Hi, we've got a handful of soft-robotics labs ready to try our first product, and I'd like rigs on their benches this term. It's a soft finger that bends when you blow air into it, mounted on a small test rig. They film it from the side to measure the bend, then let it press on the flat plate of a force gauge. Everyone compares at a bend of 87 degrees, so it must get there within their supply. That supply is a 4 mm air tube at 0 to 60 kPa, with a relief valve set at 72. At 60 kPa the tip should press with 1.85 N. The soft part has to be thumb-sized: at most 55 mm long between its holders, and 22 mm wide and deep at rest.

The rig bolts to the usual optical breadboard with M6 holes. The camera sees 150 mm above the board, and the whole finger must stay in view with nothing in front of it. People will lean on the mount and shove the tube in carelessly, so count on 100 N there, upward or sideways. Keep the rig under 250 g without the air supply, because we post it in a small parcel. Labs wear fingers out, so they need to swap one with a screwdriver.

We'll build about ten a year. I'd like to stay under 100 euros a rig for materials and bought parts. A small model-making workshop will build them. They pour and finish by hand, and there's no money for steel tools. The labs will soon ask for longer and shorter fingers too, and I don't want to pay for a new set of tools each time.

---

The hard target here is 1.85 N at the tip from only 60 kPa, in something the size of a thumb. The bend comes second. The 100 N shove loads the mount and the stand but not the finger, so I treat them as separate problems.

**What 60 kPa can bend**

The simplest soft finger is one long tube, wound with thread so that it can't swell. At 87° (1.52 rad) a crest 16.4 mm above the bending line must grow by 1.52 × 16.4 = 25 mm. Over a flexing length of 39 mm that is 64% stretch, and the air has to pay for it. The thread would also be wound by hand on every finger. I choose a row of separate chambers instead. Their thin facing walls bulge, push on each other and open the row like a fan, while a thicker base keeps its length and curls.

One rubber can't do both jobs, so I use two silicones. The rims, end walls and base are 58 Shore A. The chamber walls are 10 Shore A, about twelve times softer in shear (0.09 against 1.1 MPa). Walls in the hard grade would barely bulge, and a base in the soft grade would stretch instead of bending.

Seven chambers at a pitch of 6.5 mm make the finger 47 mm long between its clamps. The 55 mm limit would admit an eighth chamber. That would lengthen the lever from the root hinge to the contact point, on a straight finger, from 45 to 52 mm and cost about an eighth of the tip force. I stay at seven.

Each soft wall is 2.4 mm thick and stands 0.3 mm from its neighbour, so it touches early. A hard C-shaped rim round each chamber stops it from swelling sideways.

The air in a chamber pushes on an arch of 7.3 mm radius on legs of 4.75 mm: π × 7.3²/2 + 14.6 × 4.75 = 153 mm². At 60 kPa that is 9.18 N, centred 5.4 mm above the seam with the base. The grooved base pulls back 2.6 mm below the seam, so the couple is 9.18 N × 8.0 mm = 0.073 N m. I estimate that 0.056 N m is left at an inner wall after the rubber has stretched, and 0.029 at the two ends, where the neck yields. Both are for a joint held straight.

Now 1.85 N on the contact point, with the straight finger held against an upright plate:

- Root: lever 45 mm, needs 0.084 N m, has 0.029.
- Second wall: 42 mm, needs 0.078, has 0.058.
- Third wall: 39 mm, needs 0.072, has 0.056.
- Tip: 10 mm, needs 0.018, has 0.029.

The root is well short, and the four walls after it are short by less. Against the gauge the finger will arch and its root lean back, until the base's own spring makes up the difference. I expect 1.5 to 1.9 N, depending on friction at the gauge.

**Fingers of other lengths from the same moulds**

A base and a bladder each cast in one piece would have no joints, but every new length would need new moulds. I divide both at the pitch. One more chamber then takes one more rim, one more pair of soft walls and one more length of base, all from the same moulds. The divisions lie under the rims, where the finger is stiffest, so each flexing stretch is unbroken.

The rims and end walls are cast first. The soft walls are poured against them and cure on, so the bladder has no glue in it. The base lengths lock together with two tenons at each joint and are glued. Small pegs then locate the base under the bladder, and one film of fresh silicone bonds it. All pieces are cast in their rest shape and make a straight finger.

Air reaches the chambers through a groove in the base's top, 3 mm deep and 3 mm wide (5.5 under the two outer gaps). A passage above the seam could be blocked by sealing film that creeps upward. Here the film sits at the groove's upper edge. The base's ends are bevelled by 12°, because they tip toward the clamps as the finger curls.

**Holding rubber with a screwdriver**

Gluing the finger to its mount would be cheapest, but then nobody could swap it. Each end wall instead has a hollow oval neck, 8 × 12 mm, with a flange that folds through a clamp plate like a grommet. A plug fills the neck and a spigot squeezes the 2 mm flange by 0.4 mm. Plate and seat close face to face, so the screws can't overdo the squeeze. The oval also keeps the finger from turning. Two M1.6 screws with nuts hold each clamp, 22 mm apart, where a driver passes the finger's side. Loose nuts would need a small spanner as well, so they are bonded into hexagonal pockets in the frame's seat and the ball piece.

The tip's seat carries a ball of 14.5 mm, so the contact stays a point as the tip tilts. It reaches 25.9 mm from the clamp's centre. The root frame comes out to 19.4 mm, so an upright gauge plate clears it.

**A mount that takes a shove**

The frame is a loop with the root's seat on top and the air fitting in its window. Milling its plug, spigot and pockets would cost several set-ups for ten pieces, so I print it in resin, as I do the clamp plates and the ball piece. An upward 100 N on the seat bends a bridge of about 14 × 3.5 mm over a 27 mm window. Taken as simply supported, 100 × 27/4 = 675 N mm gives about 24 MPa, roughly half of what a usual printing resin bears. The air fitting's nut cuts through the middle of that bridge, but the spigot and plug above make up for it. Sideways, the two posts see about 5 MPa.

Printed threads would strip, so the M5 push-in fitting screws into a brass nut bonded in the seat. It tightens on a hard polyamide ring, which keeps that load between metal parts. Four M2 screws come up from below into thin nuts sunk in the foot. A backing plate lies under their heads.

The platform and bracket are milled aluminium. They and the backing plate come to about 130 g, and in steel they would be near 400 g and break the parcel limit. The bracket's leg stands behind the finger, which leaves room for the tube to drop through the platform and lean away. One M6 bolt holds the sole, and its key passes through holes in the platform and beam. There are no wires.

**Putting it together**

The clamps' nuts are glued into the frame and the ball piece first. The clamp plates go over the flanges, then the ball piece is screwed to the tip. The brass nut, ring and fitting go into the frame, and the finger onto its seat. The frame's two pilots drop into the platform, the four screws follow from below, and the tube is pushed in. Two M5 screws fix the platform to the bracket. To swap a finger, the lab undoes the clamps' four screws and moves the plates and the ball piece to the new one. A slot in the foot lets a release fork under the fitting's collar.

**Against the brief**

- 87° within 60 kPa: to be tested. I expect it near 32 kPa as drawn, and by about 32 × 108/68 = 51 with the stiffer walls that the larger finger needs.
- 1.85 N at 60 kPa: missed, as only the top of my estimate reaches it. It is a pressing force only. A weight of that size hung on the ball would pull the finger down. The finger's section must grow within the 22 mm allowed, which can raise the air's couple by up to (22/18.75)³ = 1.6 times; the clamps grow with it. The stiffer walls take some of that back, so section, clamps and walls have to be worked out together, and the force must be measured with both changes made.
- Soft part: met, at 47 mm long, 18.4 wide over the raised seam line and 18.75 deep. Grown to the full, it is 18.4 × 22/18.75 = 21.6 wide and 22 deep, with nothing to spare in depth.
- 72 kPa relief: missed. I expect the walls to balloon near 80, a thin margin, and a softer batch needs a lower valve setting. From about 63 kPa the ball should rest on the frame. The soft walls must be of a stiffer silicone that balloons no lower than 1.5 × 72 = 108 kPa, the usual proof margin, to be shown by test on the larger finger. Its wider walls would balloon near 80 × 18.75/22 = 68 kPa in today's silicone, before the valve opens. The stiffer one costs some bend and tip force, and its grade has to be found with trial castings.
- View: met. The straight rig is 126 mm high, of the 150 that the camera sees, and the finger bends in the camera's plane with nothing beside it.
- 100 N: stresses are low enough by calculation, but a sideways shove twists the single M6 bolt with 100 N × 42 mm = 4.2 N m, held by friction alone. To be tested; if the sole turns, it must be widened for a second bolt.
- Under 250 g: met by estimate, at 170 g.
- M6 breadboard and 4 mm tube: met, with a 6.6 mm hole for the bolt and a 4.1 mm bore for the tube.
- Swap with a screwdriver: met, as the clamps' nuts are bonded in and can't turn. With the finger bent aside from the other clamp, a 3 mm driver 11 mm out passes its half width of 9.2 mm.
- Other lengths: met with the same piece moulds. The price is five glued base joints, so the workshop brushes every finger with soapy water at 60 kPa and posts none that bubbles.
- Hand pouring without steel tools: not shown. The silicone is poured without pressure, so plastic moulds should do, but none is drawn yet. They must be designed and tried before release.
- Cost: not costed. Printed resin, small repeated moulds and stock fittings and screws serve it. The materials and bought parts, with any milling or printing that is ordered in, must be priced against your 100 euros before the first batch.

The model that follows still has the smaller finger and the softer walls. Please don't send rigs out until both are changed: the walls for safety, the finger's size because you asked for that force. Whether that can still be done this term is open until the workshop has dated the trial castings and the new moulds.

design.py (build123d, millimetres) builds the pieces and their assembly, and ends with product, the parts list, where each made piece names the folder of its shop programs. Its other words: bodies: what moves as one, the first standing still; joins: how the copies of a body hold; joints: a tree, each at 0 in the pose drawn; flexible: thin and springy; cables: drawn only; order: each copy with the way it comes from, and how far; show: about six seconds of the product at work; stands: false if it is held, hung or bolted down; mounted: what a wall, door or bench holds; flexes: a piece that bends as the hinge; yearly: how many are made in a year; spec: the ratings, loads, sizes and flows of such a product; drives: what moves each axis; tools: tool points with their payload.

FILE: design.py
"""Soft pneumatic bending finger of two silicones on its test rig, inflated to a bend of 87 degrees."""
import math

from build123d import *


# Finger. Each piece has its origin on the seam, x along the finger (in an end wall, toward its clamp) and z toward the crest: rims under their crest, walls and base in the middle of their gap.
# Soft walls and base are divided under the rims, where the finger is stiffest, and are not each one casting
CHAMBERS = 7
GAPS = CHAMBERS - 1
PITCH = 6.5
FINGER_L, FINGER_W, FINGER_H = 47, 18, 18.75  # at rest, between the clamps
END_L = (FINGER_L - GAPS * PITCH) / 2  # from an end chamber's middle to its clamp
BASE_T, BASE_END = 5, 2.9
BASE_END_LEAN = 12  # its ends are bevelled, to clear the clamp plates at the full bend
END_BEND, OUTER_BEND, INNER_BEND = 13, 8.5, 5.5  # at each soft wall; next to a clamp, the base also tips under the end wall
BENDS = [END_BEND, OUTER_BEND, *[INNER_BEND] * (2 * GAPS - 4), OUTER_BEND, END_BEND]
FULL_BEND = 140  # of the whole finger, where the hinges' ranges end
ARCH_R = FINGER_W / 2
ARCH_Z = FINGER_H - BASE_T - ARCH_R
RIM_T, RIM_DEPTH = 1.2, 3.8  # beside its crease and at the edges of its feet
CREASE_W, CREASE_T = 0.8, 0.6  # a round groove inside a rim, and what it leaves: the rim's halves spread there, and press on their neighbours too
BEAD_W, BEAD_H, BEAD_FLARE = 5.5, 5, 3.5  # the rim's rounded outside, and what each flank gains toward the seam
END_BEAD = 4.8  # an end wall slopes out so far toward its clamp, and is flat where it lies on it
OPENING_R = ARCH_R - RIM_T
GAP = 0.3  # between two soft walls at rest
CHAMBER_L = PITCH - GAP
WALL_T = 2.4  # balloons at about 80 kPa
WALL_FLAT_R, WALL_BLEND = 4.7, 2  # a wall is flat to that radius, and then slopes in under its rim
RIDGE_W, RIDGE_R = 1.6, 1  # where the two slopes meet under the rim
LINING_T, LINING_LAP = 0.5, 0.5  # soft skin under the rims beside their crease, and how far it runs past an end chamber's middle
TROUGH_H = 2.5  # soft floor of a gap, which links its two walls and roofs the channel
BASE_WAVE = 0.5  # the base's sides swell so much under each chamber
BASE_EDGE_R = 0.6
HOLLOW, HOLLOW_W = 0.3, 15  # of the gripping face across the width, to cradle round things
FLASH_T, FLASH_OUT, FLASH_Z = 0.6, 0.2, -0.5
CHANNEL_W, CHANNEL_H, CHANNEL_R = 3, 3, 1  # an open groove in the base's top, which passes under every chamber
END_CHANNEL_W = 5.5  # wider under the outer gaps: the base bends about a lower line there, and the air has a longer lever
TENON_L, TENON_W, TENON_T, TENON_Y = 2.5, 3.5, 2, 5.5  # two lock each joint of the base, and the rim's feet bridge it
PEG_D, PEG_H, PEG_Y = 1.6, 1, 3.8  # locate each pair of walls on the base
GLUE_PLAY = 0.1
NECK_W, NECK_L, NECK_WALL, SOCKET_DEPTH = 8, 12, 1.5, 4  # hollow oval connecting ends, which also clock the finger
FLANGE_OUT, FLANGE_T, FLANGE_LEAD, FLANGE_SQUEEZE = 1, 2, 0.5, 0.4
INLET_D = 2

# Clamps. The origin is on the joint between clamp plate and seat, z toward the finger, x toward the stem.
CLAMP_W, CLAMP_T = 14, 4
CLAMP_L, CLAMP_OVAL, CLAMP_CORNER_R = 28, 33, 2  # an ellipse, cut short at the ears
CLAMP_EDGE_R, BALL_SEAT_EDGE_R = 0.8, 1.4
CLAMP_SCREW_Y = 11  # a PH0 driver passes the finger's side
EAR_T = 2
HEAD_NOTCH_W = 4.4
LIP_T = 1
POCKET_OUT = 1.8  # round the neck; the squeezed flange fills 85% of it
PRINT_PLAY = 0.3
LEAD_IN, JOINT_BREAK = 0.3, 0.2
SPIGOT_H = CLAMP_T - LIP_T - FLANGE_T + FLANGE_SQUEEZE
PLUG_H = CLAMP_T - LIP_T - FLANGE_T + SOCKET_DEPTH
STEM_D = 5
FLARE_FROM, FLARE_TO = 5, 10  # the stem's root
FLARE_W = 12
BALL_D, BALL_X = 14.5, 18.6

# Frame. The origin is on the platform, under the finger's root.
JOINT_Z = 18
SEAT_T = 3.5
FRAME_BACK, FRAME_FRONT, BACK_POST_T, FRONT_POST_T = -16, 19.4, 3.5, 5
FRAME_D = 14
FRAME_CORNER_R, FRAME_TOE_R, FRAME_EDGE_R, WINDOW_R = 4.5, 1.7, 1.5, 1
FOOT_X, FOOT_L, FOOT_T, SILL_H = 1, 25, 2.5, 3.5
FOOT_W = 25
FOOT_HOLE_D = 8  # passes the fitting
FORK_FLOOR = 1.5  # a slot on the far side lets a release fork under the fitting's collar
FOOT_SCREWS = 18
FOOT_NUT_PLAY = 0.1  # across each nut, which lies flush in a pocket that keeps it from turning
PILOT_SPAN, PILOT_SEAT_D, PILOT_H, PILOT_SEAT_DEPTH = 24, 4, 2, 2.5  # two pilots locate the frame in the platform

# Stand. All three pieces have their origin on the platform's top, under the finger's root.
PLATFORM_Z = 45
STAND_BACK = -52
PLATFORM_FRONT, PLATFORM_W, PLATFORM_T = 19, 40, 5.5
PLATFORM_CHAMFER, PLATFORM_CORNER_R = 1.5, 3
TUBE_HOLE_D = 10
CAP_SCREW_X, CAP_SCREW_Y = -24.5, 11
BACKING_BACK, BACKING_FRONT, BACKING_T = -11.5, 17.5, 2.5
BACKING_CHAMFER, BACKING_CORNER_R = 0.8, 1
GROOVE_W, GROOVE_DEPTH = 5, 0.5
BRACKET_W, BEAM_T = 32, 6.5
LEG_X, LEG_W, LEG_LEAN = -15.5, 17, 23
LEG_FILLET, ARCH_ROUND = 8, 5
SOLE_FRONT, SOLE_T = 6, 6
BENCH_HOLE_X, BENCH_HOLE_D = -42, 6.6  # for one M6 bolt of a laboratory breadboard; its key passes the platform and the beam
CAP_PITCH, CAP_TAP_DEPTH, CAP_DRILL_DEPTH = 0.8, 8, 9.5

# Air supply: M5 x 0.8 port, polyurethane tube of 4 x 2.5.
PORT_D, PORT_PITCH = 5, 0.8
INSERT_AF, INSERT_L = 8, 4  # a brass nut, bonded flush into a hexagonal pocket of the frame's seat
GASKET_D, GASKET_T = 7, 1
FITTING_D, FITTING_L, FITTING_NECK_D, FITTING_CONE, FITTING_FLANGE_T = 7.5, 9.3, 6, 1.5, 0.5
FITTING_THREAD_L, FITTING_HEX, FITTING_STOP = 4, 2.5, 1.5  # the stud passes the gasket and ends 1 short of the pocket's floor
COLLAR_D, COLLAR_T, COLLAR_LIFT = 7, 1.2, 0.3
COLLAR_SLEEVE_D, COLLAR_SLEEVE_L, COLLAR_BARB = 5.4, 3, 0.4
SEAL_Z, SEAL_CORD, SEAL_SQUEEZE, SEAL_GROOVE_W = -3.1, 1, 0.2, 1.4
GRIP_Z, GRIP_D, GRIP_T, GRIP_RISE, GRIP_BITE, GRIP_JAWS = -5.7, 6.4, 0.2, 0.7, 0.1, 8
TUBE_D, TUBE_BORE, TUBE_LEAN = 4, 2.5, 20
TUBE_BEND_R, TUBE_BEND_Z, TUBE_TAIL, TUBE_PLAY = 25, 1.3, 8, 0.05

# Screws: thread, length, head diameter, head height.
CLAMP_SCREW = (1.6, 10, 3.2, 1.3)
FOOT_SCREW = (2, 12, 4, 1.6)
CAP_SCREW = (5, 12, 8.5, 5)
CAP_KEY, CAP_KNURLS, KNURL_DEPTH = 4, 36, 0.06
NUT_AF, NUT_T = 3.2, 1.3
FOOT_NUT_AF, FOOT_NUT_T = 4, 1
WASHER_D, WASHER_BORE, WASHER_T = 4, 1.7, 0.3
CLEARANCE = {1.6: 1.8, 2: 2.4, 5: 5.5}

UP = (Align.CENTER, Align.CENTER, Align.MIN)
DOWN = (Align.CENTER, Align.CENTER, Align.MAX)
FOOT_HOLES = [(FOOT_X + i * FOOT_SCREWS / 2, j * FOOT_SCREWS / 2) for i in (-1, 1) for j in (-1, 1)]
PILOTS = [(FOOT_X + i * PILOT_SPAN / 2, 0) for i in (-1, 1)]
CAP_HOLES = [(CAP_SCREW_X, j * CAP_SCREW_Y) for j in (-1, 1)]
CLAMP_HOLES = [(0, j * CLAMP_SCREW_Y) for j in (-1, 1)]
FITTING_Z = JOINT_Z - SEAT_T - GASKET_T
FOOT_NUT_Z = FOOT_T - FOOT_NUT_T
PEGS = [(0, j * PEG_Y) for j in (-1, 1)]
BESIDE_GAP = [Pos(i * PITCH / 2, 0, 0) for i in (-1, 1)]  # the middles of a gap's two chambers
CLAMP_FACE = Plane((END_L, 0, ARCH_Z), x_dir=(0, 0, -1), z_dir=(1, 0, 0))
SEAL_FACE = CLAMP_FACE.offset(LIP_T + FLANGE_T)


def rounded_outline(corners):
    """A polygon through (x, y, radius), counterclockwise."""
    with BuildSketch() as outline:
        Polygon(*[(x, y) for x, y, _ in corners], align=None)
        for x, y, r in corners:
            if r:
                fillet(outline.vertices().sort_by_distance((x, y, 0))[0], r)
    return outline.sketch


def keep_between(start, end):
    """Cuts the part that is being built to length along x."""
    split(bisect_by=Plane.YZ.offset(start), keep=Keep.TOP)
    split(bisect_by=Plane.YZ.offset(end), keep=Keep.BOTTOM)


def arch_prism(radius, length):
    """The arch of that radius, standing on the seam."""
    with BuildPart() as prism:
        with BuildSketch(Plane.YZ):
            with BuildLine():
                Polyline((radius, ARCH_Z), (radius, 0), (-radius, 0), (-radius, ARCH_Z))
                ThreePointArc((-radius, ARCH_Z), (0, ARCH_Z + radius), (radius, ARCH_Z))
            make_face()
        extrude(amount=length / 2, both=True)
    return prism.part


def arched(plan):
    """A section that is symmetric in plan, run round the arch and down to the seam."""
    with BuildPart() as part:
        extrude(Pos(0, 0, ARCH_Z) * plan, amount=-ARCH_Z)
        revolve(Pos(0, 0, ARCH_Z) * split(plan, Plane.XZ, Keep.BOTTOM, mode=Mode.PRIVATE), Axis((0, 0, ARCH_Z), (1, 0, 0)), 180)
    return part.part


def pillow():
    """The outside of a chamber's two soft walls."""
    flank = [(RIDGE_W / 2, -OPENING_R, RIDGE_R), (CHAMBER_L / 2, -WALL_FLAT_R, WALL_BLEND), (CHAMBER_L / 2, WALL_FLAT_R, WALL_BLEND), (RIDGE_W / 2, OPENING_R, RIDGE_R)]
    return arched(rounded_outline([*flank, *[(-x, -y, r) for x, y, r in flank]]))


def chamber_air(end=False):
    """The room between a chamber's walls; it runs out into the rim's crease, which an end chamber lacks."""
    with BuildSketch() as slot:
        SlotOverall(2 * (OPENING_R - LINING_T), CHAMBER_L - 2 * WALL_T, rotation=90)
        if not end:
            SlotOverall(2 * (ARCH_R - CREASE_T), CREASE_W, rotation=90)
    return arched(slot.sketch)


def rim_opening(end=False):
    """What a rim leaves free for the soft walls and the air."""
    with BuildPart() as opening:
        add([pillow(), chamber_air(end), arch_prism(ARCH_R - RIM_DEPTH, PITCH)])
    return opening.part


def bead_section(shoulder, foot, flare=0):
    """A rim's rounded outside in plan, on the +y side; shoulder and foot shape its flank toward +x."""
    inner = ARCH_R - BEAD_H
    outer = inner + 4 * BEAD_H / 3
    with BuildSketch() as section:
        with BuildLine():
            crown = Bezier((foot + flare, inner), (shoulder + flare, outer), (-BEAD_W / 2 - flare, outer), (-BEAD_W / 2 - flare, inner))
            Line(crown @ 1, crown @ 0)
        make_face()
    return section.sketch


def bead(shoulder, foot):
    """That section runs round the arch, and broadens down both legs toward the seam."""
    steps = 3
    with BuildPart() as skin:
        loft([Pos(0, 0, ARCH_Z * (1 - k / steps)) * bead_section(shoulder, foot, BEAD_FLARE * (k / steps) ** 2) for k in range(steps + 1)])
        mirror(about=Plane.XZ)
        revolve(Pos(0, 0, ARCH_Z) * bead_section(shoulder, foot), Axis((0, 0, ARCH_Z), (1, 0, 0)), 180)
    return skin.part


def make_rim():
    """C-shaped rim, which keeps its chamber from swelling sideways and cups the edges of its two soft walls."""
    with BuildPart() as rim:
        add(bead(BEAD_W / 2, BEAD_W / 2))
        keep_between(-CHAMBER_L / 2, CHAMBER_L / 2)
        add(rim_opening(), mode=Mode.SUBTRACT)
    return rim.part


def peg_sockets():
    with BuildPart() as sockets:
        with Locations(*PEGS):
            Cylinder(PEG_D / 2 + GLUE_PLAY, PEG_H + GLUE_PLAY, align=UP)
    return sockets.part


def wall_pair(outer):
    """The two flat walls that face each other across a gap, each lining its half of a rim; the gap ends in a round root, clear of any bond."""
    with BuildPart() as walls:
        with Locations(*BESIDE_GAP):
            add(pillow())
        Box(PITCH, 2 * (ARCH_R - RIM_DEPTH), TROUGH_H, align=UP)
        with Locations((0, 0, TROUGH_H)):
            Cylinder(GAP / 2, FINGER_W, rotation=(90, 0, 0), mode=Mode.SUBTRACT)
        add([place * chamber_air(end) for place, end in zip(BESIDE_GAP, (outer, False))], mode=Mode.SUBTRACT)
        add(peg_sockets(), mode=Mode.SUBTRACT)
        keep_between(-PITCH / 2 - (LINING_LAP if outer else 0), PITCH / 2)
    return walls.part


def make_soft_wall_pair():
    return wall_pair(outer=False)


def make_outer_wall_pair():
    """Lies against an end wall on its -x side."""
    return wall_pair(outer=True)


def neck_outline(out=0):
    """The oval of a connecting end, so much larger all round."""
    with BuildSketch() as oval:
        SlotOverall(NECK_L + 2 * out, NECK_W + 2 * out, rotation=90)
    return oval.sketch


def end_opening():
    """What an end wall leaves free for its soft wall and its chamber."""
    with BuildPart() as opening:
        add(rim_opening(end=True))
        split(bisect_by=Plane.YZ.offset(LINING_LAP), keep=Keep.BOTTOM)
        add(chamber_air(end=True))
    return opening.part


def neck_socket(bored):
    """The hollow of a connecting end, with the inlet if it is bored."""
    with BuildPart() as socket:
        with BuildSketch(SEAL_FACE):
            add(neck_outline(-NECK_WALL))
        extrude(amount=-SOCKET_DEPTH)
        if bored:
            with Locations(SEAL_FACE):
                Cylinder(INLET_D / 2, SEAL_FACE.origin.X, align=DOWN)
    return socket.part


def end_wall(bored):
    """End rim, outer wall and connecting end in one casting; the clamp plate backs the wall.
    The hollow flange folds through the plate like a grommet, and the seat's plug then locks it. It is drawn free; the clamp squeezes it by a fifth."""
    with BuildPart() as wall:
        add(bead(0, END_BEAD))
        keep_between(-CHAMBER_L / 2, END_L)
        with Locations((END_L / 2, 0, 0)):
            add(arch_prism(WALL_FLAT_R, END_L))
        add(end_opening(), mode=Mode.SUBTRACT)
        with BuildSketch(CLAMP_FACE.offset(LIP_T)):
            add(neck_outline())
        extrude(amount=-LIP_T - END_L / 2)
        with BuildSketch(CLAMP_FACE.offset(LIP_T)):
            add(neck_outline(FLANGE_OUT))
        extrude(amount=FLANGE_T)
        chamfer(wall.faces().sort_by(Axis.X)[-1].edges(), FLANGE_LEAD)
        add(neck_socket(bored), mode=Mode.SUBTRACT)
    return wall.part


def make_root_wall():
    return end_wall(bored=True)


def make_tip_wall():
    return end_wall(bored=False)


def channel(start, width):
    """The air groove, from x = start past the base's tip end."""
    with BuildPart() as groove:
        with BuildSketch(Plane.YZ.offset(start)):
            RectangleRounded(width, 2 * CHANNEL_H, CHANNEL_R)
        extrude(amount=PITCH - start)
        split(bisect_by=Plane.XY, keep=Keep.BOTTOM)
    return groove.part


def joint_face(side):
    """A base's joint toward the tip (side 1) or the root (-1), seen from outside: tenon on the right, mortise on the left."""
    return Plane((side * PITCH / 2, 0, -BASE_T / 2), x_dir=(0, side, 0), z_dir=(side, 0, 0))


def mortise(side):
    with BuildPart() as pocket:
        with BuildSketch(joint_face(side)):
            with Locations((-TENON_Y, 0)):
                SlotOverall(TENON_W + 2 * GLUE_PLAY, TENON_T + 2 * GLUE_PLAY)
        extrude(amount=-TENON_L - GLUE_PLAY)
    return pocket.part


def base(root_face, groove, sides):
    """The flexure under one gap, unbroken from rim to rim; each jointed end, named in sides, has a tenon and a mortise."""
    half, land = FINGER_W / 2, HOLLOW_W / 2
    with BuildPart() as part:
        with BuildSketch():
            with BuildLine():
                for j in (-1, 1):
                    Spline(*[(k * PITCH / 2, j * (half - BASE_WAVE * (k % 2 == 0))) for k in range(-2, 3)], tangents=[(1, 0), (1, 0)])
                    Line((j * PITCH, BASE_WAVE - half), (j * PITCH, half - BASE_WAVE))
            make_face()
        extrude(amount=-BASE_T)
        fillet(part.faces().sort_by(Axis.Z)[0].edges().filter_by(GeomType.BSPLINE), BASE_EDGE_R)
        with BuildSketch(Plane.YZ):
            with BuildLine():
                ThreePointArc((land, -BASE_T), (0, HOLLOW - BASE_T), (-land, -BASE_T))
                Line((-land, -BASE_T), (land, -BASE_T))
            make_face()
        extrude(amount=PITCH, both=True, mode=Mode.SUBTRACT)
        with BuildSketch(Plane.YZ):
            with Locations((0, FLASH_Z)):
                SlotOverall(FINGER_W + 2 * FLASH_OUT, FLASH_T)
        extrude(amount=PITCH, both=True)
        for face in (root_face, joint_face(1)):
            split(bisect_by=face, keep=Keep.BOTTOM)
        add(groove, mode=Mode.SUBTRACT)
        with Locations(*PEGS):
            Cylinder(PEG_D / 2, PEG_H, align=UP)
        chamfer(part.edges().group_by(Axis.Z)[-1], LEAD_IN)
        for side in sides:
            with BuildSketch(joint_face(side)):
                with Locations((TENON_Y, 0)):
                    SlotOverall(TENON_W, TENON_T)
            extrude(amount=TENON_L)
            chamfer(part.faces().filter_by(Plane.YZ).sort_by_distance((side * (PITCH / 2 + TENON_L), side * TENON_Y, -BASE_T / 2))[0].edges(), LEAD_IN)
            add(mortise(side), mode=Mode.SUBTRACT)
    return part.part


END_CHANNEL = WALL_T - PITCH / 2 - CHAMBER_L / 2  # under the far side of an end chamber


def make_base_segment():
    return base(joint_face(-1), channel(-PITCH, CHANNEL_W), sides=(-1, 1))


def make_end_base():
    end = Plane((-PITCH / 2 - BASE_END, 0, 0), z_dir=Vector(-1, 0, 0).rotate(Axis.Y, -BASE_END_LEAN))
    return base(end, channel(END_CHANNEL, END_CHANNEL_W), sides=(1,))


def clamp_outline():
    with BuildSketch() as oval:
        Ellipse(CLAMP_OVAL / 2, CLAMP_W / 2, rotation=90)
        Rectangle(CLAMP_L, CLAMP_L, mode=Mode.INTERSECT)
        fillet(oval.vertices(), CLAMP_CORNER_R)
    return oval.sketch


def clamp_body(thickness, edge_r):
    """An oval plate from z = 0 up, with a screw hole at each end."""
    with BuildPart() as plate:
        extrude(clamp_outline(), amount=thickness)
        fillet(plate.faces().sort_by(Axis.Z)[-1].edges(), edge_r)
        chamfer(plate.faces().sort_by(Axis.Z)[0].edges(), JOINT_BREAK)
        with Locations(*CLAMP_HOLES):
            Hole(CLEARANCE[CLAMP_SCREW[0]] / 2)
    return plate.part


def make_clamp_plate():
    """Its lip draws the finger's flange against the seat's spigot; the two close face to face, which sets the squeeze. The screws' heads sit in open notches."""
    with BuildPart() as plate:
        add(clamp_body(CLAMP_T, CLAMP_EDGE_R))
        with BuildSketch(Plane.XY.offset(EAR_T)):
            with PolarLocations(CLAMP_SCREW_Y, 2, start_angle=90):
                Circle(HEAD_NOTCH_W / 2)
                Rectangle(CLAMP_T, HEAD_NOTCH_W, align=(Align.MIN, Align.CENTER))
        extrude(amount=CLAMP_T, mode=Mode.SUBTRACT)
        extrude(neck_outline(POCKET_OUT), amount=CLAMP_T - LIP_T, mode=Mode.SUBTRACT)
        extrude(neck_outline(PRINT_PLAY / 2), amount=CLAMP_T, mode=Mode.SUBTRACT)
        for side, lead in ((0, LEAD_IN), (-1, FLANGE_LEAD)):
            chamfer(plate.faces().sort_by(Axis.Z)[side].inner_wires().sort_by(SortBy.LENGTH)[-1].edges(), lead)
    return plate.part


def seat(thickness, edge_r):
    """The other half of a clamp, below z = 0; its spigot centres the clamp plate, and its plug fills the finger's neck. The nuts are bonded into hexagonal pockets, so that a swap takes only a screwdriver."""
    with BuildPart() as part:
        add(clamp_body(thickness, edge_r), rotation=(180, 0, 0))
        with BuildSketch(Plane.XY.offset(-EAR_T)):
            with Locations(*CLAMP_HOLES):
                RegularPolygon(NUT_AF / 2 + GLUE_PLAY, 6, major_radius=False, rotation=30)
        extrude(amount=-thickness, mode=Mode.SUBTRACT)
        extrude(neck_outline(POCKET_OUT - PRINT_PLAY / 2), amount=SPIGOT_H)
        chamfer(part.faces().sort_by(Axis.Z)[-1].edges(), LEAD_IN)
        extrude(neck_outline(-NECK_WALL), amount=PLUG_H)
        chamfer(part.faces().sort_by(Axis.Z)[-1].edges(), FLANGE_LEAD)
    return part.part


def plate_room():
    """What a stem or frame leaves free for the clamp plate."""
    with BuildPart() as room:
        with BuildSketch():
            Ellipse(CLAMP_OVAL / 2 + PRINT_PLAY, CLAMP_W / 2 + PRINT_PLAY, rotation=90)
        extrude(amount=CLAMP_T)
    return room.part


def make_ball_piece():
    """Closes the tip's clamp; the ball bears on a force gauge."""
    with BuildPart() as part:
        with BuildSketch(Plane.YZ.offset(FLARE_FROM)):
            with Locations((0, (STEM_D / 2 - CLAMP_T) / 2)):
                Ellipse(FLARE_W / 2, (STEM_D / 2 + CLAMP_T) / 2 - JOINT_BREAK)
        with BuildSketch(Plane.YZ.offset(FLARE_TO)) as stem:
            Circle(STEM_D / 2)
        loft()
        extrude(stem.sketch, amount=BALL_X - FLARE_TO)
        with Locations((BALL_X, 0, 0)):
            Sphere(BALL_D / 2, rotation=(0, 90, 0))
        fillet(part.faces().filter_by(GeomType.SPHERE).edges().sort_by(Axis.X)[0], STEM_D / 4)
        add(plate_room(), mode=Mode.SUBTRACT)
        add(seat(CLAMP_T, BALL_SEAT_EDGE_R))
    return part.part


def make_frame():
    """A rounded loop that holds the root's seat over a square foot, with room for the fitting in its window."""
    top, soffit, half = JOINT_Z + FRONT_POST_T / 2, JOINT_Z - SEAT_T, CLAMP_W / 2
    back, front = FRAME_BACK + BACK_POST_T, FRAME_FRONT - FRONT_POST_T
    outside = [(FRAME_BACK, 0, FRAME_CORNER_R), (FRAME_FRONT, 0, FRAME_TOE_R), (FRAME_FRONT, top, FRAME_CORNER_R),
               (half / 2, top, half), (-half / 2, JOINT_Z, half), (FRAME_BACK, JOINT_Z, FRAME_CORNER_R)]
    window = [(back, SILL_H, WINDOW_R), (front, SILL_H, WINDOW_R), (front, top - FRONT_POST_T, WINDOW_R),
              (half + 2 * WINDOW_R, top - FRONT_POST_T, 2 * WINDOW_R), (half, soffit, 2 * WINDOW_R), (back, soffit, WINDOW_R)]
    with BuildPart() as frame:
        with BuildSketch(Plane.XZ):
            add(rounded_outline(outside))
            add(rounded_outline(window), mode=Mode.SUBTRACT)
        extrude(amount=FRAME_D / 2, both=True)
        fillet(frame.faces().filter_by(Plane.XZ).edges(), FRAME_EDGE_R)
        with BuildSketch(Plane.YZ.offset(FOOT_X)) as foot:
            Rectangle(FOOT_W, FOOT_T, align=(Align.CENTER, Align.MIN))
            fillet(foot.vertices().group_by(Axis.Y)[-1], CLAMP_EDGE_R)
        extrude(amount=FOOT_L / 2, both=True)
        with Locations((0, 0, JOINT_Z)):
            add(plate_room(), mode=Mode.SUBTRACT)
            add(seat(SEAT_T, CLAMP_EDGE_R))
        with Locations(*FOOT_HOLES):
            Cylinder(CLEARANCE[FOOT_SCREW[0]] / 2, FOOT_T, align=UP, mode=Mode.SUBTRACT)
        with BuildSketch(Plane.XY.offset(FOOT_NUT_Z)):
            with Locations(*FOOT_HOLES):
                RegularPolygon((FOOT_NUT_AF + FOOT_NUT_PLAY) / 2, 6, major_radius=False)
        extrude(amount=SILL_H, mode=Mode.SUBTRACT)
        with Locations(*PILOTS):
            Cylinder((PILOT_SEAT_D - PRINT_PLAY) / 2, PILOT_H, align=DOWN)
        chamfer(frame.edges().group_by(Axis.Z)[0], LEAD_IN)
        Cylinder(FOOT_HOLE_D / 2, SILL_H, align=UP, mode=Mode.SUBTRACT)
        with Locations((0, 0, FORK_FLOOR)):
            Box(FOOT_HOLE_D, FOOT_W, SILL_H, align=(Align.CENTER, Align.MIN, Align.MIN), mode=Mode.SUBTRACT)
        with BuildSketch(Plane.XY.offset(soffit)):
            RegularPolygon(INSERT_AF / 2 + GLUE_PLAY, 6, major_radius=False, rotation=30)
        extrude(amount=INSERT_L, mode=Mode.SUBTRACT)
        with Locations((0, 0, soffit)):
            Cylinder(TUBE_BORE / 2, SEAT_T + PLUG_H, align=UP, mode=Mode.SUBTRACT)  # air port
    return frame.part


def make_platform():
    with BuildPart() as plate:
        with BuildSketch():
            with Locations(((STAND_BACK + PLATFORM_FRONT) / 2, 0)):
                RectangleRounded(PLATFORM_FRONT - STAND_BACK, PLATFORM_W, PLATFORM_CORNER_R)
        extrude(amount=-PLATFORM_T)
        chamfer(plate.faces().filter_by(Plane.XY).edges(), PLATFORM_CHAMFER)
        Hole(TUBE_HOLE_D / 2)
        with Locations(*FOOT_HOLES):
            Hole(CLEARANCE[FOOT_SCREW[0]] / 2)
        with Locations(*PILOTS):
            Hole(PILOT_SEAT_D / 2, PILOT_SEAT_DEPTH)
        with Locations(*CAP_HOLES):
            Hole(CLEARANCE[CAP_SCREW[0]] / 2)
        with Locations((BENCH_HOLE_X, 0)):
            Hole(BENCH_HOLE_D / 2)
    return plate.part


def make_backing_plate():
    """Lies under the platform; the heads of the frame's screws sit in its two grooves."""
    bottom = -PLATFORM_T - BACKING_T
    with BuildPart() as plate:
        with BuildSketch(Plane.XY.offset(bottom)):
            with Locations(((BACKING_BACK + BACKING_FRONT) / 2, 0)):
                RectangleRounded(BACKING_FRONT - BACKING_BACK, FOOT_W, BACKING_CORNER_R)
        extrude(amount=BACKING_T)
        chamfer(plate.faces().sort_by(Axis.Z)[0].edges(), BACKING_CHAMFER)
        with Locations(*[(x, 0, bottom) for x, y in FOOT_HOLES if y > 0]):
            Box(GROOVE_W, FOOT_W, GROOVE_DEPTH, align=UP, mode=Mode.SUBTRACT)
        Hole(TUBE_HOLE_D / 2)
        with Locations(*FOOT_HOLES):
            Hole(CLEARANCE[FOOT_SCREW[0]] / 2)
    return plate.part


def bracket_corners():
    """The bracket's side outline as (x, z, radius), clockwise from the back of the beam."""
    top, beam, sole, floor = -PLATFORM_T, -PLATFORM_T - BEAM_T, SOLE_T - PLATFORM_Z, -PLATFORM_Z
    front = lambda z: LEG_X + (top - z) * math.tan(math.radians(LEG_LEAN))
    return [(STAND_BACK, top, 0), (LEG_X, top, 0), (front(sole), sole, LEG_FILLET), (SOLE_FRONT, sole, 0), (SOLE_FRONT, floor, 0), (STAND_BACK, floor, 0),
            (STAND_BACK, sole, 0), (front(sole) - LEG_W, sole, LEG_FILLET), (front(beam) - LEG_W, beam, LEG_FILLET), (STAND_BACK, beam, 0)]


def make_bracket():
    """A beam under the platform, a leaning leg and a sole, with the edges of the arch between them rounded."""
    corners = bracket_corners()
    with BuildPart() as bracket:
        with BuildSketch(Plane.XZ):
            add(rounded_outline(corners[::-1]))
        extrude(amount=BRACKET_W / 2, both=True)
        arch = bracket.faces().filter_by(Plane.XZ).edges().filter_by_position(Axis.Z, corners[6][1] - 0.1, corners[9][1] + 0.1)
        fillet([e for e in arch if e.center().X < corners[7][0] + 1], ARCH_ROUND)
        with Locations(*[(x, y, -PLATFORM_T) for x, y in CAP_HOLES]):
            Hole(CAP_SCREW[0] / 2, CAP_TAP_DEPTH)
            Hole((CAP_SCREW[0] - CAP_PITCH) / 2, CAP_DRILL_DEPTH)
        with Locations((BENCH_HOLE_X, 0)):
            Hole(BENCH_HOLE_D / 2)
    return bracket.part


def make_fitting_body():
    """Round push-in fitting with an inside hexagon; its shoulder is at z = 0 and its thread points up."""
    tip, r = FITTING_THREAD_L, FITTING_D / 2
    with BuildPart() as body:
        with BuildSketch(Plane.XZ):
            Polygon((0, tip), (0, -FITTING_L), (r - 0.5, -FITTING_L), (r, 0.5 - FITTING_L), (r, -FITTING_FLANGE_T - FITTING_CONE),
                    (FITTING_NECK_D / 2, -FITTING_FLANGE_T), (GASKET_D / 2, -FITTING_FLANGE_T), (GASKET_D / 2, 0),
                    (PORT_D / 2, 0), (PORT_D / 2, tip - 0.5), (PORT_D / 2 - 0.5, tip), align=None)
        revolve()
        with BuildSketch():
            RegularPolygon(FITTING_HEX / 2, 6, major_radius=False)
        extrude(amount=tip, both=True, mode=Mode.SUBTRACT)
        with Locations((0, 0, -FITTING_L)):
            Cylinder(TUBE_D / 2 + TUBE_PLAY, FITTING_L - FITTING_STOP, align=UP, mode=Mode.SUBTRACT)
            Cylinder(COLLAR_SLEEVE_D / 2, FITTING_L + GRIP_Z + GRIP_RISE + 2 * GRIP_T, align=UP, mode=Mode.SUBTRACT)
        with Locations((0, 0, GRIP_Z)):
            Cylinder(GRIP_D / 2, GRIP_T, align=UP, mode=Mode.SUBTRACT)
        with Locations((0, 0, SEAL_Z)):
            Cylinder(TUBE_D / 2 + SEAL_CORD - SEAL_SQUEEZE, SEAL_GROOVE_W, mode=Mode.SUBTRACT)
        with Locations((0, 0, COLLAR_SLEEVE_L - FITTING_L - COLLAR_T)):
            Cylinder(COLLAR_SLEEVE_D / 2 + COLLAR_BARB, COLLAR_T + COLLAR_LIFT, align=UP, mode=Mode.SUBTRACT)
    return body.part


def make_fitting_collar():
    with BuildPart() as collar:
        with Locations((0, 0, -FITTING_L - COLLAR_LIFT)):
            Cylinder(COLLAR_D / 2, COLLAR_T, align=DOWN)
            chamfer(collar.faces().sort_by(Axis.Z)[0].edges(), LEAD_IN)
            Cylinder(COLLAR_SLEEVE_D / 2, COLLAR_SLEEVE_L + COLLAR_LIFT, align=UP)
        with Locations((0, 0, COLLAR_SLEEVE_L - FITTING_L)):
            Cylinder(COLLAR_SLEEVE_D / 2 + COLLAR_BARB, COLLAR_T, align=DOWN)
        Hole(TUBE_D / 2 + TUBE_PLAY)
    return collar.part


def make_fitting_seal():
    with BuildPart() as seal:
        with Locations((0, 0, SEAL_Z)):
            Torus((TUBE_D + SEAL_CORD - SEAL_SQUEEZE) / 2, SEAL_CORD / 2)
    return seal.part


def make_fitting_grip_ring():
    """Its sprung jaws lean toward the tube's stop and bite the tube until the collar lifts them."""
    under = [(TUBE_D / 2 - GRIP_BITE, GRIP_Z + GRIP_RISE), (COLLAR_SLEEVE_D / 2, GRIP_Z), (GRIP_D / 2, GRIP_Z)]
    with BuildPart() as grip:
        with BuildSketch(Plane.XZ):
            Polygon(*under, *[(r, z + GRIP_T) for r, z in under[::-1]], align=None)
        revolve()
        with BuildSketch(Plane.XY.offset(GRIP_Z)):
            with PolarLocations(TUBE_D / 2, GRIP_JAWS):
                Circle(GRIP_RISE / 2)
        extrude(amount=GRIP_RISE + GRIP_T, mode=Mode.SUBTRACT)
    return grip.part


def ring(outside, bore, thickness, align=UP):
    with BuildPart() as part:
        Cylinder(outside / 2, thickness, align=align)
        Hole(bore / 2)
    return part.part


def make_gasket():
    """Hard, so that the fitting is tightened on it at 1 N m; that load stays between the fitting and the brass insert."""
    return ring(GASKET_D, PORT_D, GASKET_T)


def make_washer():
    return ring(WASHER_D, WASHER_BORE, WASHER_T)


def tube_corners():
    """The tube's centre line as (x, z) from the platform's top: out of the fitting, leaning clear of the leg, and along the bench."""
    lean = math.radians(TUBE_LEAN)
    knee, bench = TUBE_BEND_Z - TUBE_BEND_R * math.tan(lean / 2), TUBE_D / 2 - PLATFORM_Z
    heel = (knee - bench) * math.tan(lean)
    return [(0, FITTING_Z - FITTING_STOP), (0, knee), (heel, bench), (heel + TUBE_BEND_R * math.tan(math.pi / 4 - lean / 2) + TUBE_TAIL, bench)]


def make_air_tube():
    corners = tube_corners()
    with BuildPart() as tube:
        with BuildLine(Plane.XZ) as path:
            FilletPolyline(*corners, radius=TUBE_BEND_R)
        with BuildSketch(Plane.XY.offset(corners[0][1])):
            Circle(TUBE_D / 2)
            Circle(TUBE_BORE / 2, mode=Mode.SUBTRACT)
        sweep(path=path.line)
    return tube.part


def pan_screw(d, length, head_d, head_h):
    with BuildPart() as screw:
        Cylinder(head_d / 2, head_h, align=UP)
        fillet(screw.faces().sort_by(Axis.Z)[-1].edges(), head_h / 2)
        Cylinder(d / 2, length, align=DOWN)
        chamfer(screw.faces().sort_by(Axis.Z)[0].edges(), d / 8)
        with Locations((0, 0, head_h)):
            for turn in (0, 90):
                Box(d, d / 4, head_h * 0.6, rotation=(0, 0, turn), align=DOWN, mode=Mode.SUBTRACT)
    return screw.part


def make_clamp_screw():
    return pan_screw(*CLAMP_SCREW)


def make_foot_screw():
    return pan_screw(*FOOT_SCREW)


def make_cap_screw():
    d, length, head_d, head_h = CAP_SCREW
    with BuildPart() as screw:
        Cylinder(head_d / 2, head_h, align=UP)
        chamfer(screw.faces().sort_by(Axis.Z)[-1].edges(), 0.4)
        Cylinder(d / 2, length, align=DOWN)
        chamfer(screw.faces().sort_by(Axis.Z)[0].edges(), d / 8)
        with BuildSketch(Plane.XY.offset(head_h)):
            RegularPolygon(CAP_KEY / 2, 6, major_radius=False)
        extrude(amount=-head_h / 2, mode=Mode.SUBTRACT)
        with BuildSketch(Plane.XY.offset(head_h / 5)):
            Circle(head_d)
            Polygon(*[Vector(head_d / 2 - KNURL_DEPTH * (k % 2), 0).rotate(Axis.Z, 180 * k / CAP_KNURLS) for k in range(2 * CAP_KNURLS)], align=None, mode=Mode.SUBTRACT)
        extrude(amount=head_h, mode=Mode.SUBTRACT)
    return screw.part


def hexagon_nut(d, across, thickness):
    with BuildPart() as nut:
        Cylinder(across / math.sqrt(3) + 0.05, thickness, align=UP)
        chamfer(nut.edges().filter_by(GeomType.CIRCLE), across / 12)
        with BuildSketch():
            RegularPolygon(across / 2, 6, major_radius=False)
        extrude(amount=thickness, mode=Mode.INTERSECT)
        Hole(d / 2)
    return nut.part


def make_nut():
    return hexagon_nut(CLAMP_SCREW[0], NUT_AF, NUT_T)


def make_foot_nut():
    return hexagon_nut(FOOT_SCREW[0], FOOT_NUT_AF, FOOT_NUT_T)


def make_port_insert():
    return hexagon_nut(PORT_D, INSERT_AF, INSERT_L)

# The chain of flexures, from the root's clamp to the tip's: one at the foot of each soft wall.
STAND = Pos(0, 0, PLATFORM_Z)
ROOT_CLAMP = STAND * Pos(0, 0, JOINT_Z)
TURNED = Rot(0, 0, 180)
CHAIN = [ROOT_CLAMP * Pos(ARCH_Z, 0, CLAMP_T + END_L) * Rot(0, -90, 0)]
PIVOTS = [Pos(PITCH / 4, 0, z) for z in (TROUGH_H, *[0] * (len(BENDS) - 2), TROUGH_H)]
for pivot, bend in zip(PIVOTS, BENDS):
    CHAIN.append(CHAIN[-1] * pivot * Rot(0, bend, 0) * pivot.inverse() * Pos(PITCH / 2, 0, 0))
CHAMBER, BETWEEN = CHAIN[::2], CHAIN[1::2]
FLEXURES = [place * pivot for place, pivot in zip(CHAIN, PIVOTS)]
OUTER_GAPS = [BETWEEN[0], BETWEEN[-1] * TURNED]
TIP_CLAMP = CHAMBER[-1] * CLAMP_FACE.offset(CLAMP_T).location * Rot(180, 0, 0)
EARS = [clamp * Pos(x, y, 0) for clamp in (ROOT_CLAMP, TIP_CLAMP) for x, y in CLAMP_HOLES]
FITTING = STAND * Pos(0, 0, FITTING_Z)

if __name__ == "__main__":
    rim, soft_wall_pair, outer_wall_pair = make_rim(), make_soft_wall_pair(), make_outer_wall_pair()
    base_segment, end_base, clamp_plate = make_base_segment(), make_end_base(), make_clamp_plate()
    clamp_screw, washer, nut = make_clamp_screw(), make_washer(), make_nut()
    foot_screw, foot_nut, cap_screw = make_foot_screw(), make_foot_nut(), make_cap_screw()
    assembly = Compound(children=[
        STAND * make_bracket(),  # Bracket-1
        STAND * make_platform(),  # Platform-1
        STAND * make_backing_plate(),  # Backing plate-1
        STAND * make_frame(),  # Frame-1
        *[STAND * Pos(x, y, 0) * cap_screw for x, y in CAP_HOLES],  # Cap screw
        *[STAND * Pos(x, y, GROOVE_DEPTH - PLATFORM_T - BACKING_T) * Rot(180, 0, 0) * foot_screw for x, y in FOOT_HOLES],  # Foot screw
        *[STAND * Pos(x, y, FOOT_NUT_Z) * foot_nut for x, y in FOOT_HOLES],  # Foot nut
        FITTING * Pos(0, 0, GASKET_T) * Rot(0, 0, 30) * make_port_insert(),  # Port insert-1
        FITTING * make_gasket(),  # Gasket-1
        FITTING * make_fitting_body(),  # Fitting body-1
        FITTING * make_fitting_collar(),  # Fitting collar-1
        FITTING * make_fitting_seal(),  # Fitting seal-1
        FITTING * make_fitting_grip_ring(),  # Fitting grip ring-1
        STAND * make_air_tube(),  # Air tube-1
        CHAMBER[0] * TURNED * make_root_wall(),  # Root wall-1
        CHAMBER[-1] * make_tip_wall(),  # Tip wall-1
        *[place * rim for place in CHAMBER[1:-1]],  # Rim
        *[place * outer_wall_pair for place in OUTER_GAPS],  # Outer wall pair
        *[place * soft_wall_pair for place in BETWEEN[1:-1]],  # Soft wall pair
        *[place * end_base for place in OUTER_GAPS],  # End base
        *[place * base_segment for place in BETWEEN[1:-1]],  # Base segment
        *[place * clamp_plate for place in (ROOT_CLAMP, TIP_CLAMP)],  # Clamp plate
        TIP_CLAMP * make_ball_piece(),  # Ball piece-1
        *[ear * Pos(0, 0, EAR_T) * washer for ear in EARS],  # Washer
        *[ear * Pos(0, 0, EAR_T + WASHER_T) * clamp_screw for ear in EARS],  # Clamp screw
        *[ear * Pos(0, 0, -EAR_T - NUT_T) * Rot(0, 0, 30) * nut for ear in EARS],  # Nut
    ])

HARD, SOFT, RESIN = "#565e62 rubber", "#4d7599 rubber", "#e2e4d4 plastic"
FITTING_NAME = "push-in pneumatic fitting M5, 4 mm tube, straight, round body with inside hexagon, 10 bar"
RIMS = ["Root wall-1", *[f"Rim-{k}" for k in range(1, GAPS)], "Tip wall-1"]
WALLS = ["Outer wall pair-1", *[f"Soft wall pair-{k}" for k in range(1, GAPS - 1)], "Outer wall pair-2"]
BASES = ["End base-1", *[f"Base segment-{k}" for k in range(1, GAPS - 1)], "End base-2"]
LINKS = ["rig", *[link for k in range(1, GAPS) for link in (f"gap {k}", f"chamber {k + 1}")], f"gap {GAPS}", "tip"]
AXES = ["root", *[f"wall {k}" for k in range(2, 2 * GAPS)], "tip"]
# The bend is continuous, and is lumped into twelve hinges that all follow one pressure
FLEXES = [RIMS[0], *[copy for k in range(1, GAPS) for copy in (RIMS[k], WALLS[k])], RIMS[-1]]
# The drive is the air: each soft wall swells out of its rim, pushes on the wall that faces it, and bends the base.
DRIVERS = [pair for k in range(GAPS) for pair in ([RIMS[k], WALLS[k]], [WALLS[k], RIMS[k + 1]])]
# With shear moduli of 1.1 MPa (hard) and 0.09 (soft), the finger rests straight and bends 82 degrees at 30 kPa, 109 at 40, 136 at 50 and 165 at 60.
# Its seam grows longer as it bends, so that the ball still clears the frame by 2.6 at 60 kPa; from about 63 on, the frame stops it.
RELIEF_BAR = 0.72  # a fifth over the working pressure
# A chamber's air pushes on 153 mm2, centred 5.4 above the seam, and the base pulls back 2.6 below the seam: a couple of 0.073 N m at 60 kPa and 0.088 at 72.
# Rated and peak are what is left of it at those pressures, held straight, after the stretch of walls and rim. At the ends, the soft neck yields and takes half.
INNER_TORQUE, OUTER_TORQUE, END_TORQUE = (0.056, 0.072), (0.058, 0.075), (0.029, 0.037)
TORQUES = [END_TORQUE, OUTER_TORQUE, *[INNER_TORQUE] * (2 * GAPS - 4), OUTER_TORQUE, END_TORQUE]
TIP_NEWTONS = 1.85
PUSH_NEWTONS = 100  # a hand that pushes the tube home or leans on the frame


def point(place, x=0, y=0, z=0):
    return list((place * Pos(x, y, z)).position)


def way(place, x, y, z):
    return list((place * Pos(x, y, z)).position - place.position)


def curl(total):
    more = total - sum(BENDS)
    return {axis: round(more * (bend / sum(BENDS) if more < 0 else 1 / len(BENDS)), 2) for axis, bend in zip(AXES, BENDS)}


product = {
    "name": "Soft pneumatic bending finger on its test rig",
    "yearly": 10,
    "pieces": {
        # HARD is silicone of 58 Shore A and SOFT of 10 Shore A; both are listed as plain silicone
        "Rim": {"folder": "rim", "material": "silicone", "finish": HARD},
        "Soft wall pair": {"folder": "soft_wall_pair", "material": "silicone", "finish": SOFT},
        "Outer wall pair": {"folder": "outer_wall_pair", "material": "silicone", "finish": SOFT},
        "Root wall": {"folder": "root_wall", "material": "silicone", "finish": HARD},
        "Tip wall": {"folder": "tip_wall", "material": "silicone", "finish": HARD},
        "Base segment": {"folder": "base_segment", "material": "silicone", "finish": HARD},
        "End base": {"folder": "end_base", "material": "silicone", "finish": HARD},
        "Clamp plate": {"folder": "clamp_plate", "material": "resin", "finish": RESIN},
        "Ball piece": {"folder": "ball_piece", "material": "resin", "finish": RESIN},
        "Frame": {"folder": "frame", "material": "resin", "finish": RESIN},
        "Platform": {"folder": "platform", "material": "aluminium 6061-T6", "finish": "aluminium"},
        "Backing plate": {"folder": "backing_plate", "material": "aluminium 6061-T6", "finish": "#3a3d3a anodised aluminium"},
        "Bracket": {"folder": "bracket", "material": "aluminium 6061-T6", "finish": "#7b807c anodised aluminium"},
        "Fitting body": {"bought": FITTING_NAME, "material": "brass", "finish": "nickel", "grams": 2.2,
                         "threads": [{"male": True, "d": PORT_D, "pitch": PORT_PITCH, "from": [0, 0, 0], "to": [0, 0, FITTING_THREAD_L]}]},
        "Fitting collar": {"bought": FITTING_NAME, "material": "pom", "finish": "#2f6fb5 plastic", "grams": 0.1},
        "Fitting seal": {"bought": FITTING_NAME, "material": "rubber NBR", "finish": "black rubber", "grams": 0.02},
        "Fitting grip ring": {"bought": FITTING_NAME, "material": "stainless spring steel 301", "finish": "stainless steel", "grams": 0.03, "flexible": True},
        "Gasket": {"bought": "hard sealing ring for M5 air fittings, 5 x 7 x 1, natural polyamide", "material": "PA6", "finish": "#c9cbb4 plastic", "grams": 0.02},
        "Port insert": {"bought": "hexagon nut DIN 934 M5, brass", "material": "brass", "finish": "brass", "grams": 1.2,
                        "threads": [{"male": False, "d": PORT_D, "pitch": PORT_PITCH, "from": [0, 0, 0], "to": [0, 0, INSERT_L]}]},
        "Air tube": {"bought": "polyurethane air tube 4 x 2.5, clear", "material": "TPU", "finish": "clear", "grams": 0.7, "flexible": True},
        "Cap screw": {"bought": "ISO4762 M5x12", "finish": "stainless steel"},
        "Foot screw": {"bought": "ISO7045 M2x12", "finish": "stainless steel"},
        "Foot nut": {"bought": "ISO4035 M2", "finish": "stainless steel"},
        "Clamp screw": {"bought": "ISO7045 M1.6x10", "finish": "stainless steel"},
        "Nut": {"bought": "ISO4032 M1.6", "finish": "stainless steel"},
        "Washer": {"bought": "plain washer for M1.6, 1.7 x 4 x 0.3", "material": "stainless steel 304", "finish": "stainless steel", "grams": 0.02},
    },
    "bodies": {
        "rig": ["Bracket-1", "Root wall-1"],
        **{f"gap {k + 1}": [WALLS[k], BASES[k]] for k in range(GAPS)},
        **{f"chamber {k + 1}": [RIMS[k]] for k in range(1, GAPS)},
        "tip": ["Tip wall-1", "Clamp plate-2", "Ball piece-1", *[f"{name}-{k}" for name in ("Washer", "Clamp screw", "Nut") for k in (3, 4)]],
    },
    # The soft walls are poured against the rims and end walls, and cure into one bladder, so the body has no glue in it.
    # The base is glued up flat at its five tenoned joints, and its open groove is wiped clean. One film of fresh silicone then bonds it under all the walls and rims.
    # A rim stands on two lengths of the base and is bonded to both; it is listed with the first
    # Resin doesn't melt, so the insert and the clamps' nuts are set in epoxy. The clamp screws get 0.03 N m and the foot screws 0.05, which the resin under their nuts bears.
    "joins": [
        *[[WALLS[k], RIMS[k + side], "overmould"] for k in range(GAPS) for side in (0, 1)],
        *[[a, b, "glue"] for a, b in zip(BASES, BASES[1:])],
        *[[base, walls, "glue"] for base, walls in zip(BASES, WALLS)],
        *[[base, rim, "glue"] for base, rim in zip([BASES[0], *BASES], RIMS)],
        ["Port insert-1", "Frame-1", "glue"],
        *[[f"Nut-{k}", "Frame-1", "glue"] for k in (1, 2)],
        *[[f"Nut-{k}", "Ball piece-1", "glue"] for k in (3, 4)],
        ["Fitting grip ring-1", "Air tube-1", "clamp"],
    ],
    "joints": [{"name": axis, "type": "hinge", "on": LINKS[k], "moves": LINKS[k + 1], "at": point(FLEXURES[k]), "axis": [0, 1, 0],
                "range": [curl(0)[axis], curl(FULL_BEND)[axis]], "flexes": FLEXES[k]} for k, axis in enumerate(AXES)],
    "drives": [{"joint": axis, "by": by, "rated": rated, "peak": peak, "speed": 2 * bend} for axis, by, (rated, peak), bend in zip(AXES, DRIVERS, TORQUES, BENDS)],
    # The finger has no rated payload: this is the stalled tip force asked of it, as a weight, which would pull it down if hung on the ball. Only the top of the estimate, 1.5 to 1.9 N, reaches it
    "tools": [{"on": "Ball piece-1", "at": point(TIP_CLAMP, BALL_X), "payload_kg": round(TIP_NEWTONS / 9.81, 3)}],
    # There is no electric rail. One air line of 0 to 60 kPa feeds all seven chambers: tube, fitting, seat, root wall, channel.
    # Its regulator, 72 kPa relief valve and three-way valve, which vents the finger when the stop cuts its power, stand apart.
    "cables": [],
    "order": [
        {"group": "body", "steps": [
            {"put": [RIMS[0]]},
            *[step for k in range(GAPS) for step in (
                {"put": [WALLS[k]], "from": way(BETWEEN[k], 0, 0, -1), "travel": 15},  # poured between the rims in its mould
                {"put": [RIMS[k + 1]], "from": way(CHAMBER[k + 1], 0, 0, 1), "travel": 15})]]},
        {"group": "base", "steps": [
            {"put": [BASES[0]]},
            *[{"put": [BASES[k]], "from": way(CHAMBER[k], 1, 0, 0), "travel": 8} for k in range(1, GAPS)]]},
        {"group": "ball", "steps": [
            {"put": ["Ball piece-1"]},
            {"put": ["Nut-3", "Nut-4"], "from": way(TIP_CLAMP, 0, 0, -1), "travel": 5}]},
        {"group": "finger", "steps": [
            {"put": ["@body"]},
            {"put": ["@base"], "from": way(CHAMBER[CHAMBERS // 2], 0, 0, -1), "travel": 10},
            {"put": ["Clamp plate-1"], "from": [0, 0, -1], "travel": 8},
            {"put": ["Clamp plate-2"], "from": way(TIP_CLAMP, 0, 0, -1), "travel": 8},
            {"put": ["@ball"], "from": way(TIP_CLAMP, 0, 0, -1), "travel": 10},
            {"put": ["Washer-3", "Washer-4"], "from": way(TIP_CLAMP, 0, 0, 1), "travel": 5},
            {"put": ["Clamp screw-3", "Clamp screw-4"], "from": way(TIP_CLAMP, 0, 0, 1), "travel": 14}]},
        {"group": "mount", "steps": [
            {"put": ["Frame-1"]},
            {"put": ["Port insert-1"], "path": [[0, 0, -INSERT_L - 2], [0, -FOOT_W, 0]]},
            {"put": ["Nut-1", "Nut-2"], "from": [0, 0, -1], "travel": 6},
            {"put": ["Gasket-1"], "from": [0, 0, -1], "travel": 18},
            {"put": ["Fitting body-1", "Fitting collar-1", "Fitting seal-1", "Fitting grip ring-1"], "from": [0, 0, -1], "travel": 22},
            {"put": [f"Foot nut-{k}" for k in range(1, 5)], "from": [0, 0, 1], "travel": 4},
            {"put": ["@finger"], "from": [0, 0, 1], "travel": 10},
            {"put": ["Washer-1", "Washer-2"], "from": [0, 0, 1], "travel": 5},
            {"put": ["Clamp screw-1", "Clamp screw-2"], "from": [0, 0, 1], "travel": 14}]},
        {"group": "deck", "steps": [
            {"put": ["Platform-1"]},
            {"put": ["@mount"], "from": [0, 0, 1], "travel": 10},
            {"put": ["Backing plate-1"], "from": [0, 0, -1], "travel": 10},
            {"put": [f"Foot screw-{k}" for k in range(1, 5)], "from": [0, 0, -1], "travel": 15},
            {"put": ["Air tube-1"], "from": [0, 0, -1], "travel": 25}]},
        {"put": ["Bracket-1"]},
        {"put": ["@deck"], "from": [0, 0, 1], "travel": 15},
        {"put": ["Cap screw-1", "Cap screw-2"], "from": [0, 0, 1], "travel": 15},
    ],
    "show": [{"move": curl(total), "seconds": seconds} for total, seconds in ((0, 1.5), (82, 1.7), (109, 0.9), (127, 0.9), (sum(BENDS), 1))],
    "stands": False,  # bolted to the bench for the force test
    "mounted": ["Bracket-1"],
    "spec": {
        "grams": 170,
        "loads": [{"on": "Ball piece-1", "newtons": TIP_NEWTONS, "way": way(TIP_CLAMP, -1, 0, 0), "at": point(TIP_CLAMP, BALL_X + BALL_D / 2)},
                  *[{"on": "Frame-1", "newtons": PUSH_NEWTONS, "way": push, "at": point(ROOT_CLAMP, z=-SEAT_T)} for push in ([0, 0, 1], [0, 1, 0])]],
        "flows": [{"of": "air", "bar": RELIEF_BAR, "in": point(STAND, tube_corners()[-1][0] - 1, 0, tube_corners()[-1][1]), "out": point(CHAMBER[-1], z=ARCH_Z), "bore": 1.5}],
    },
}
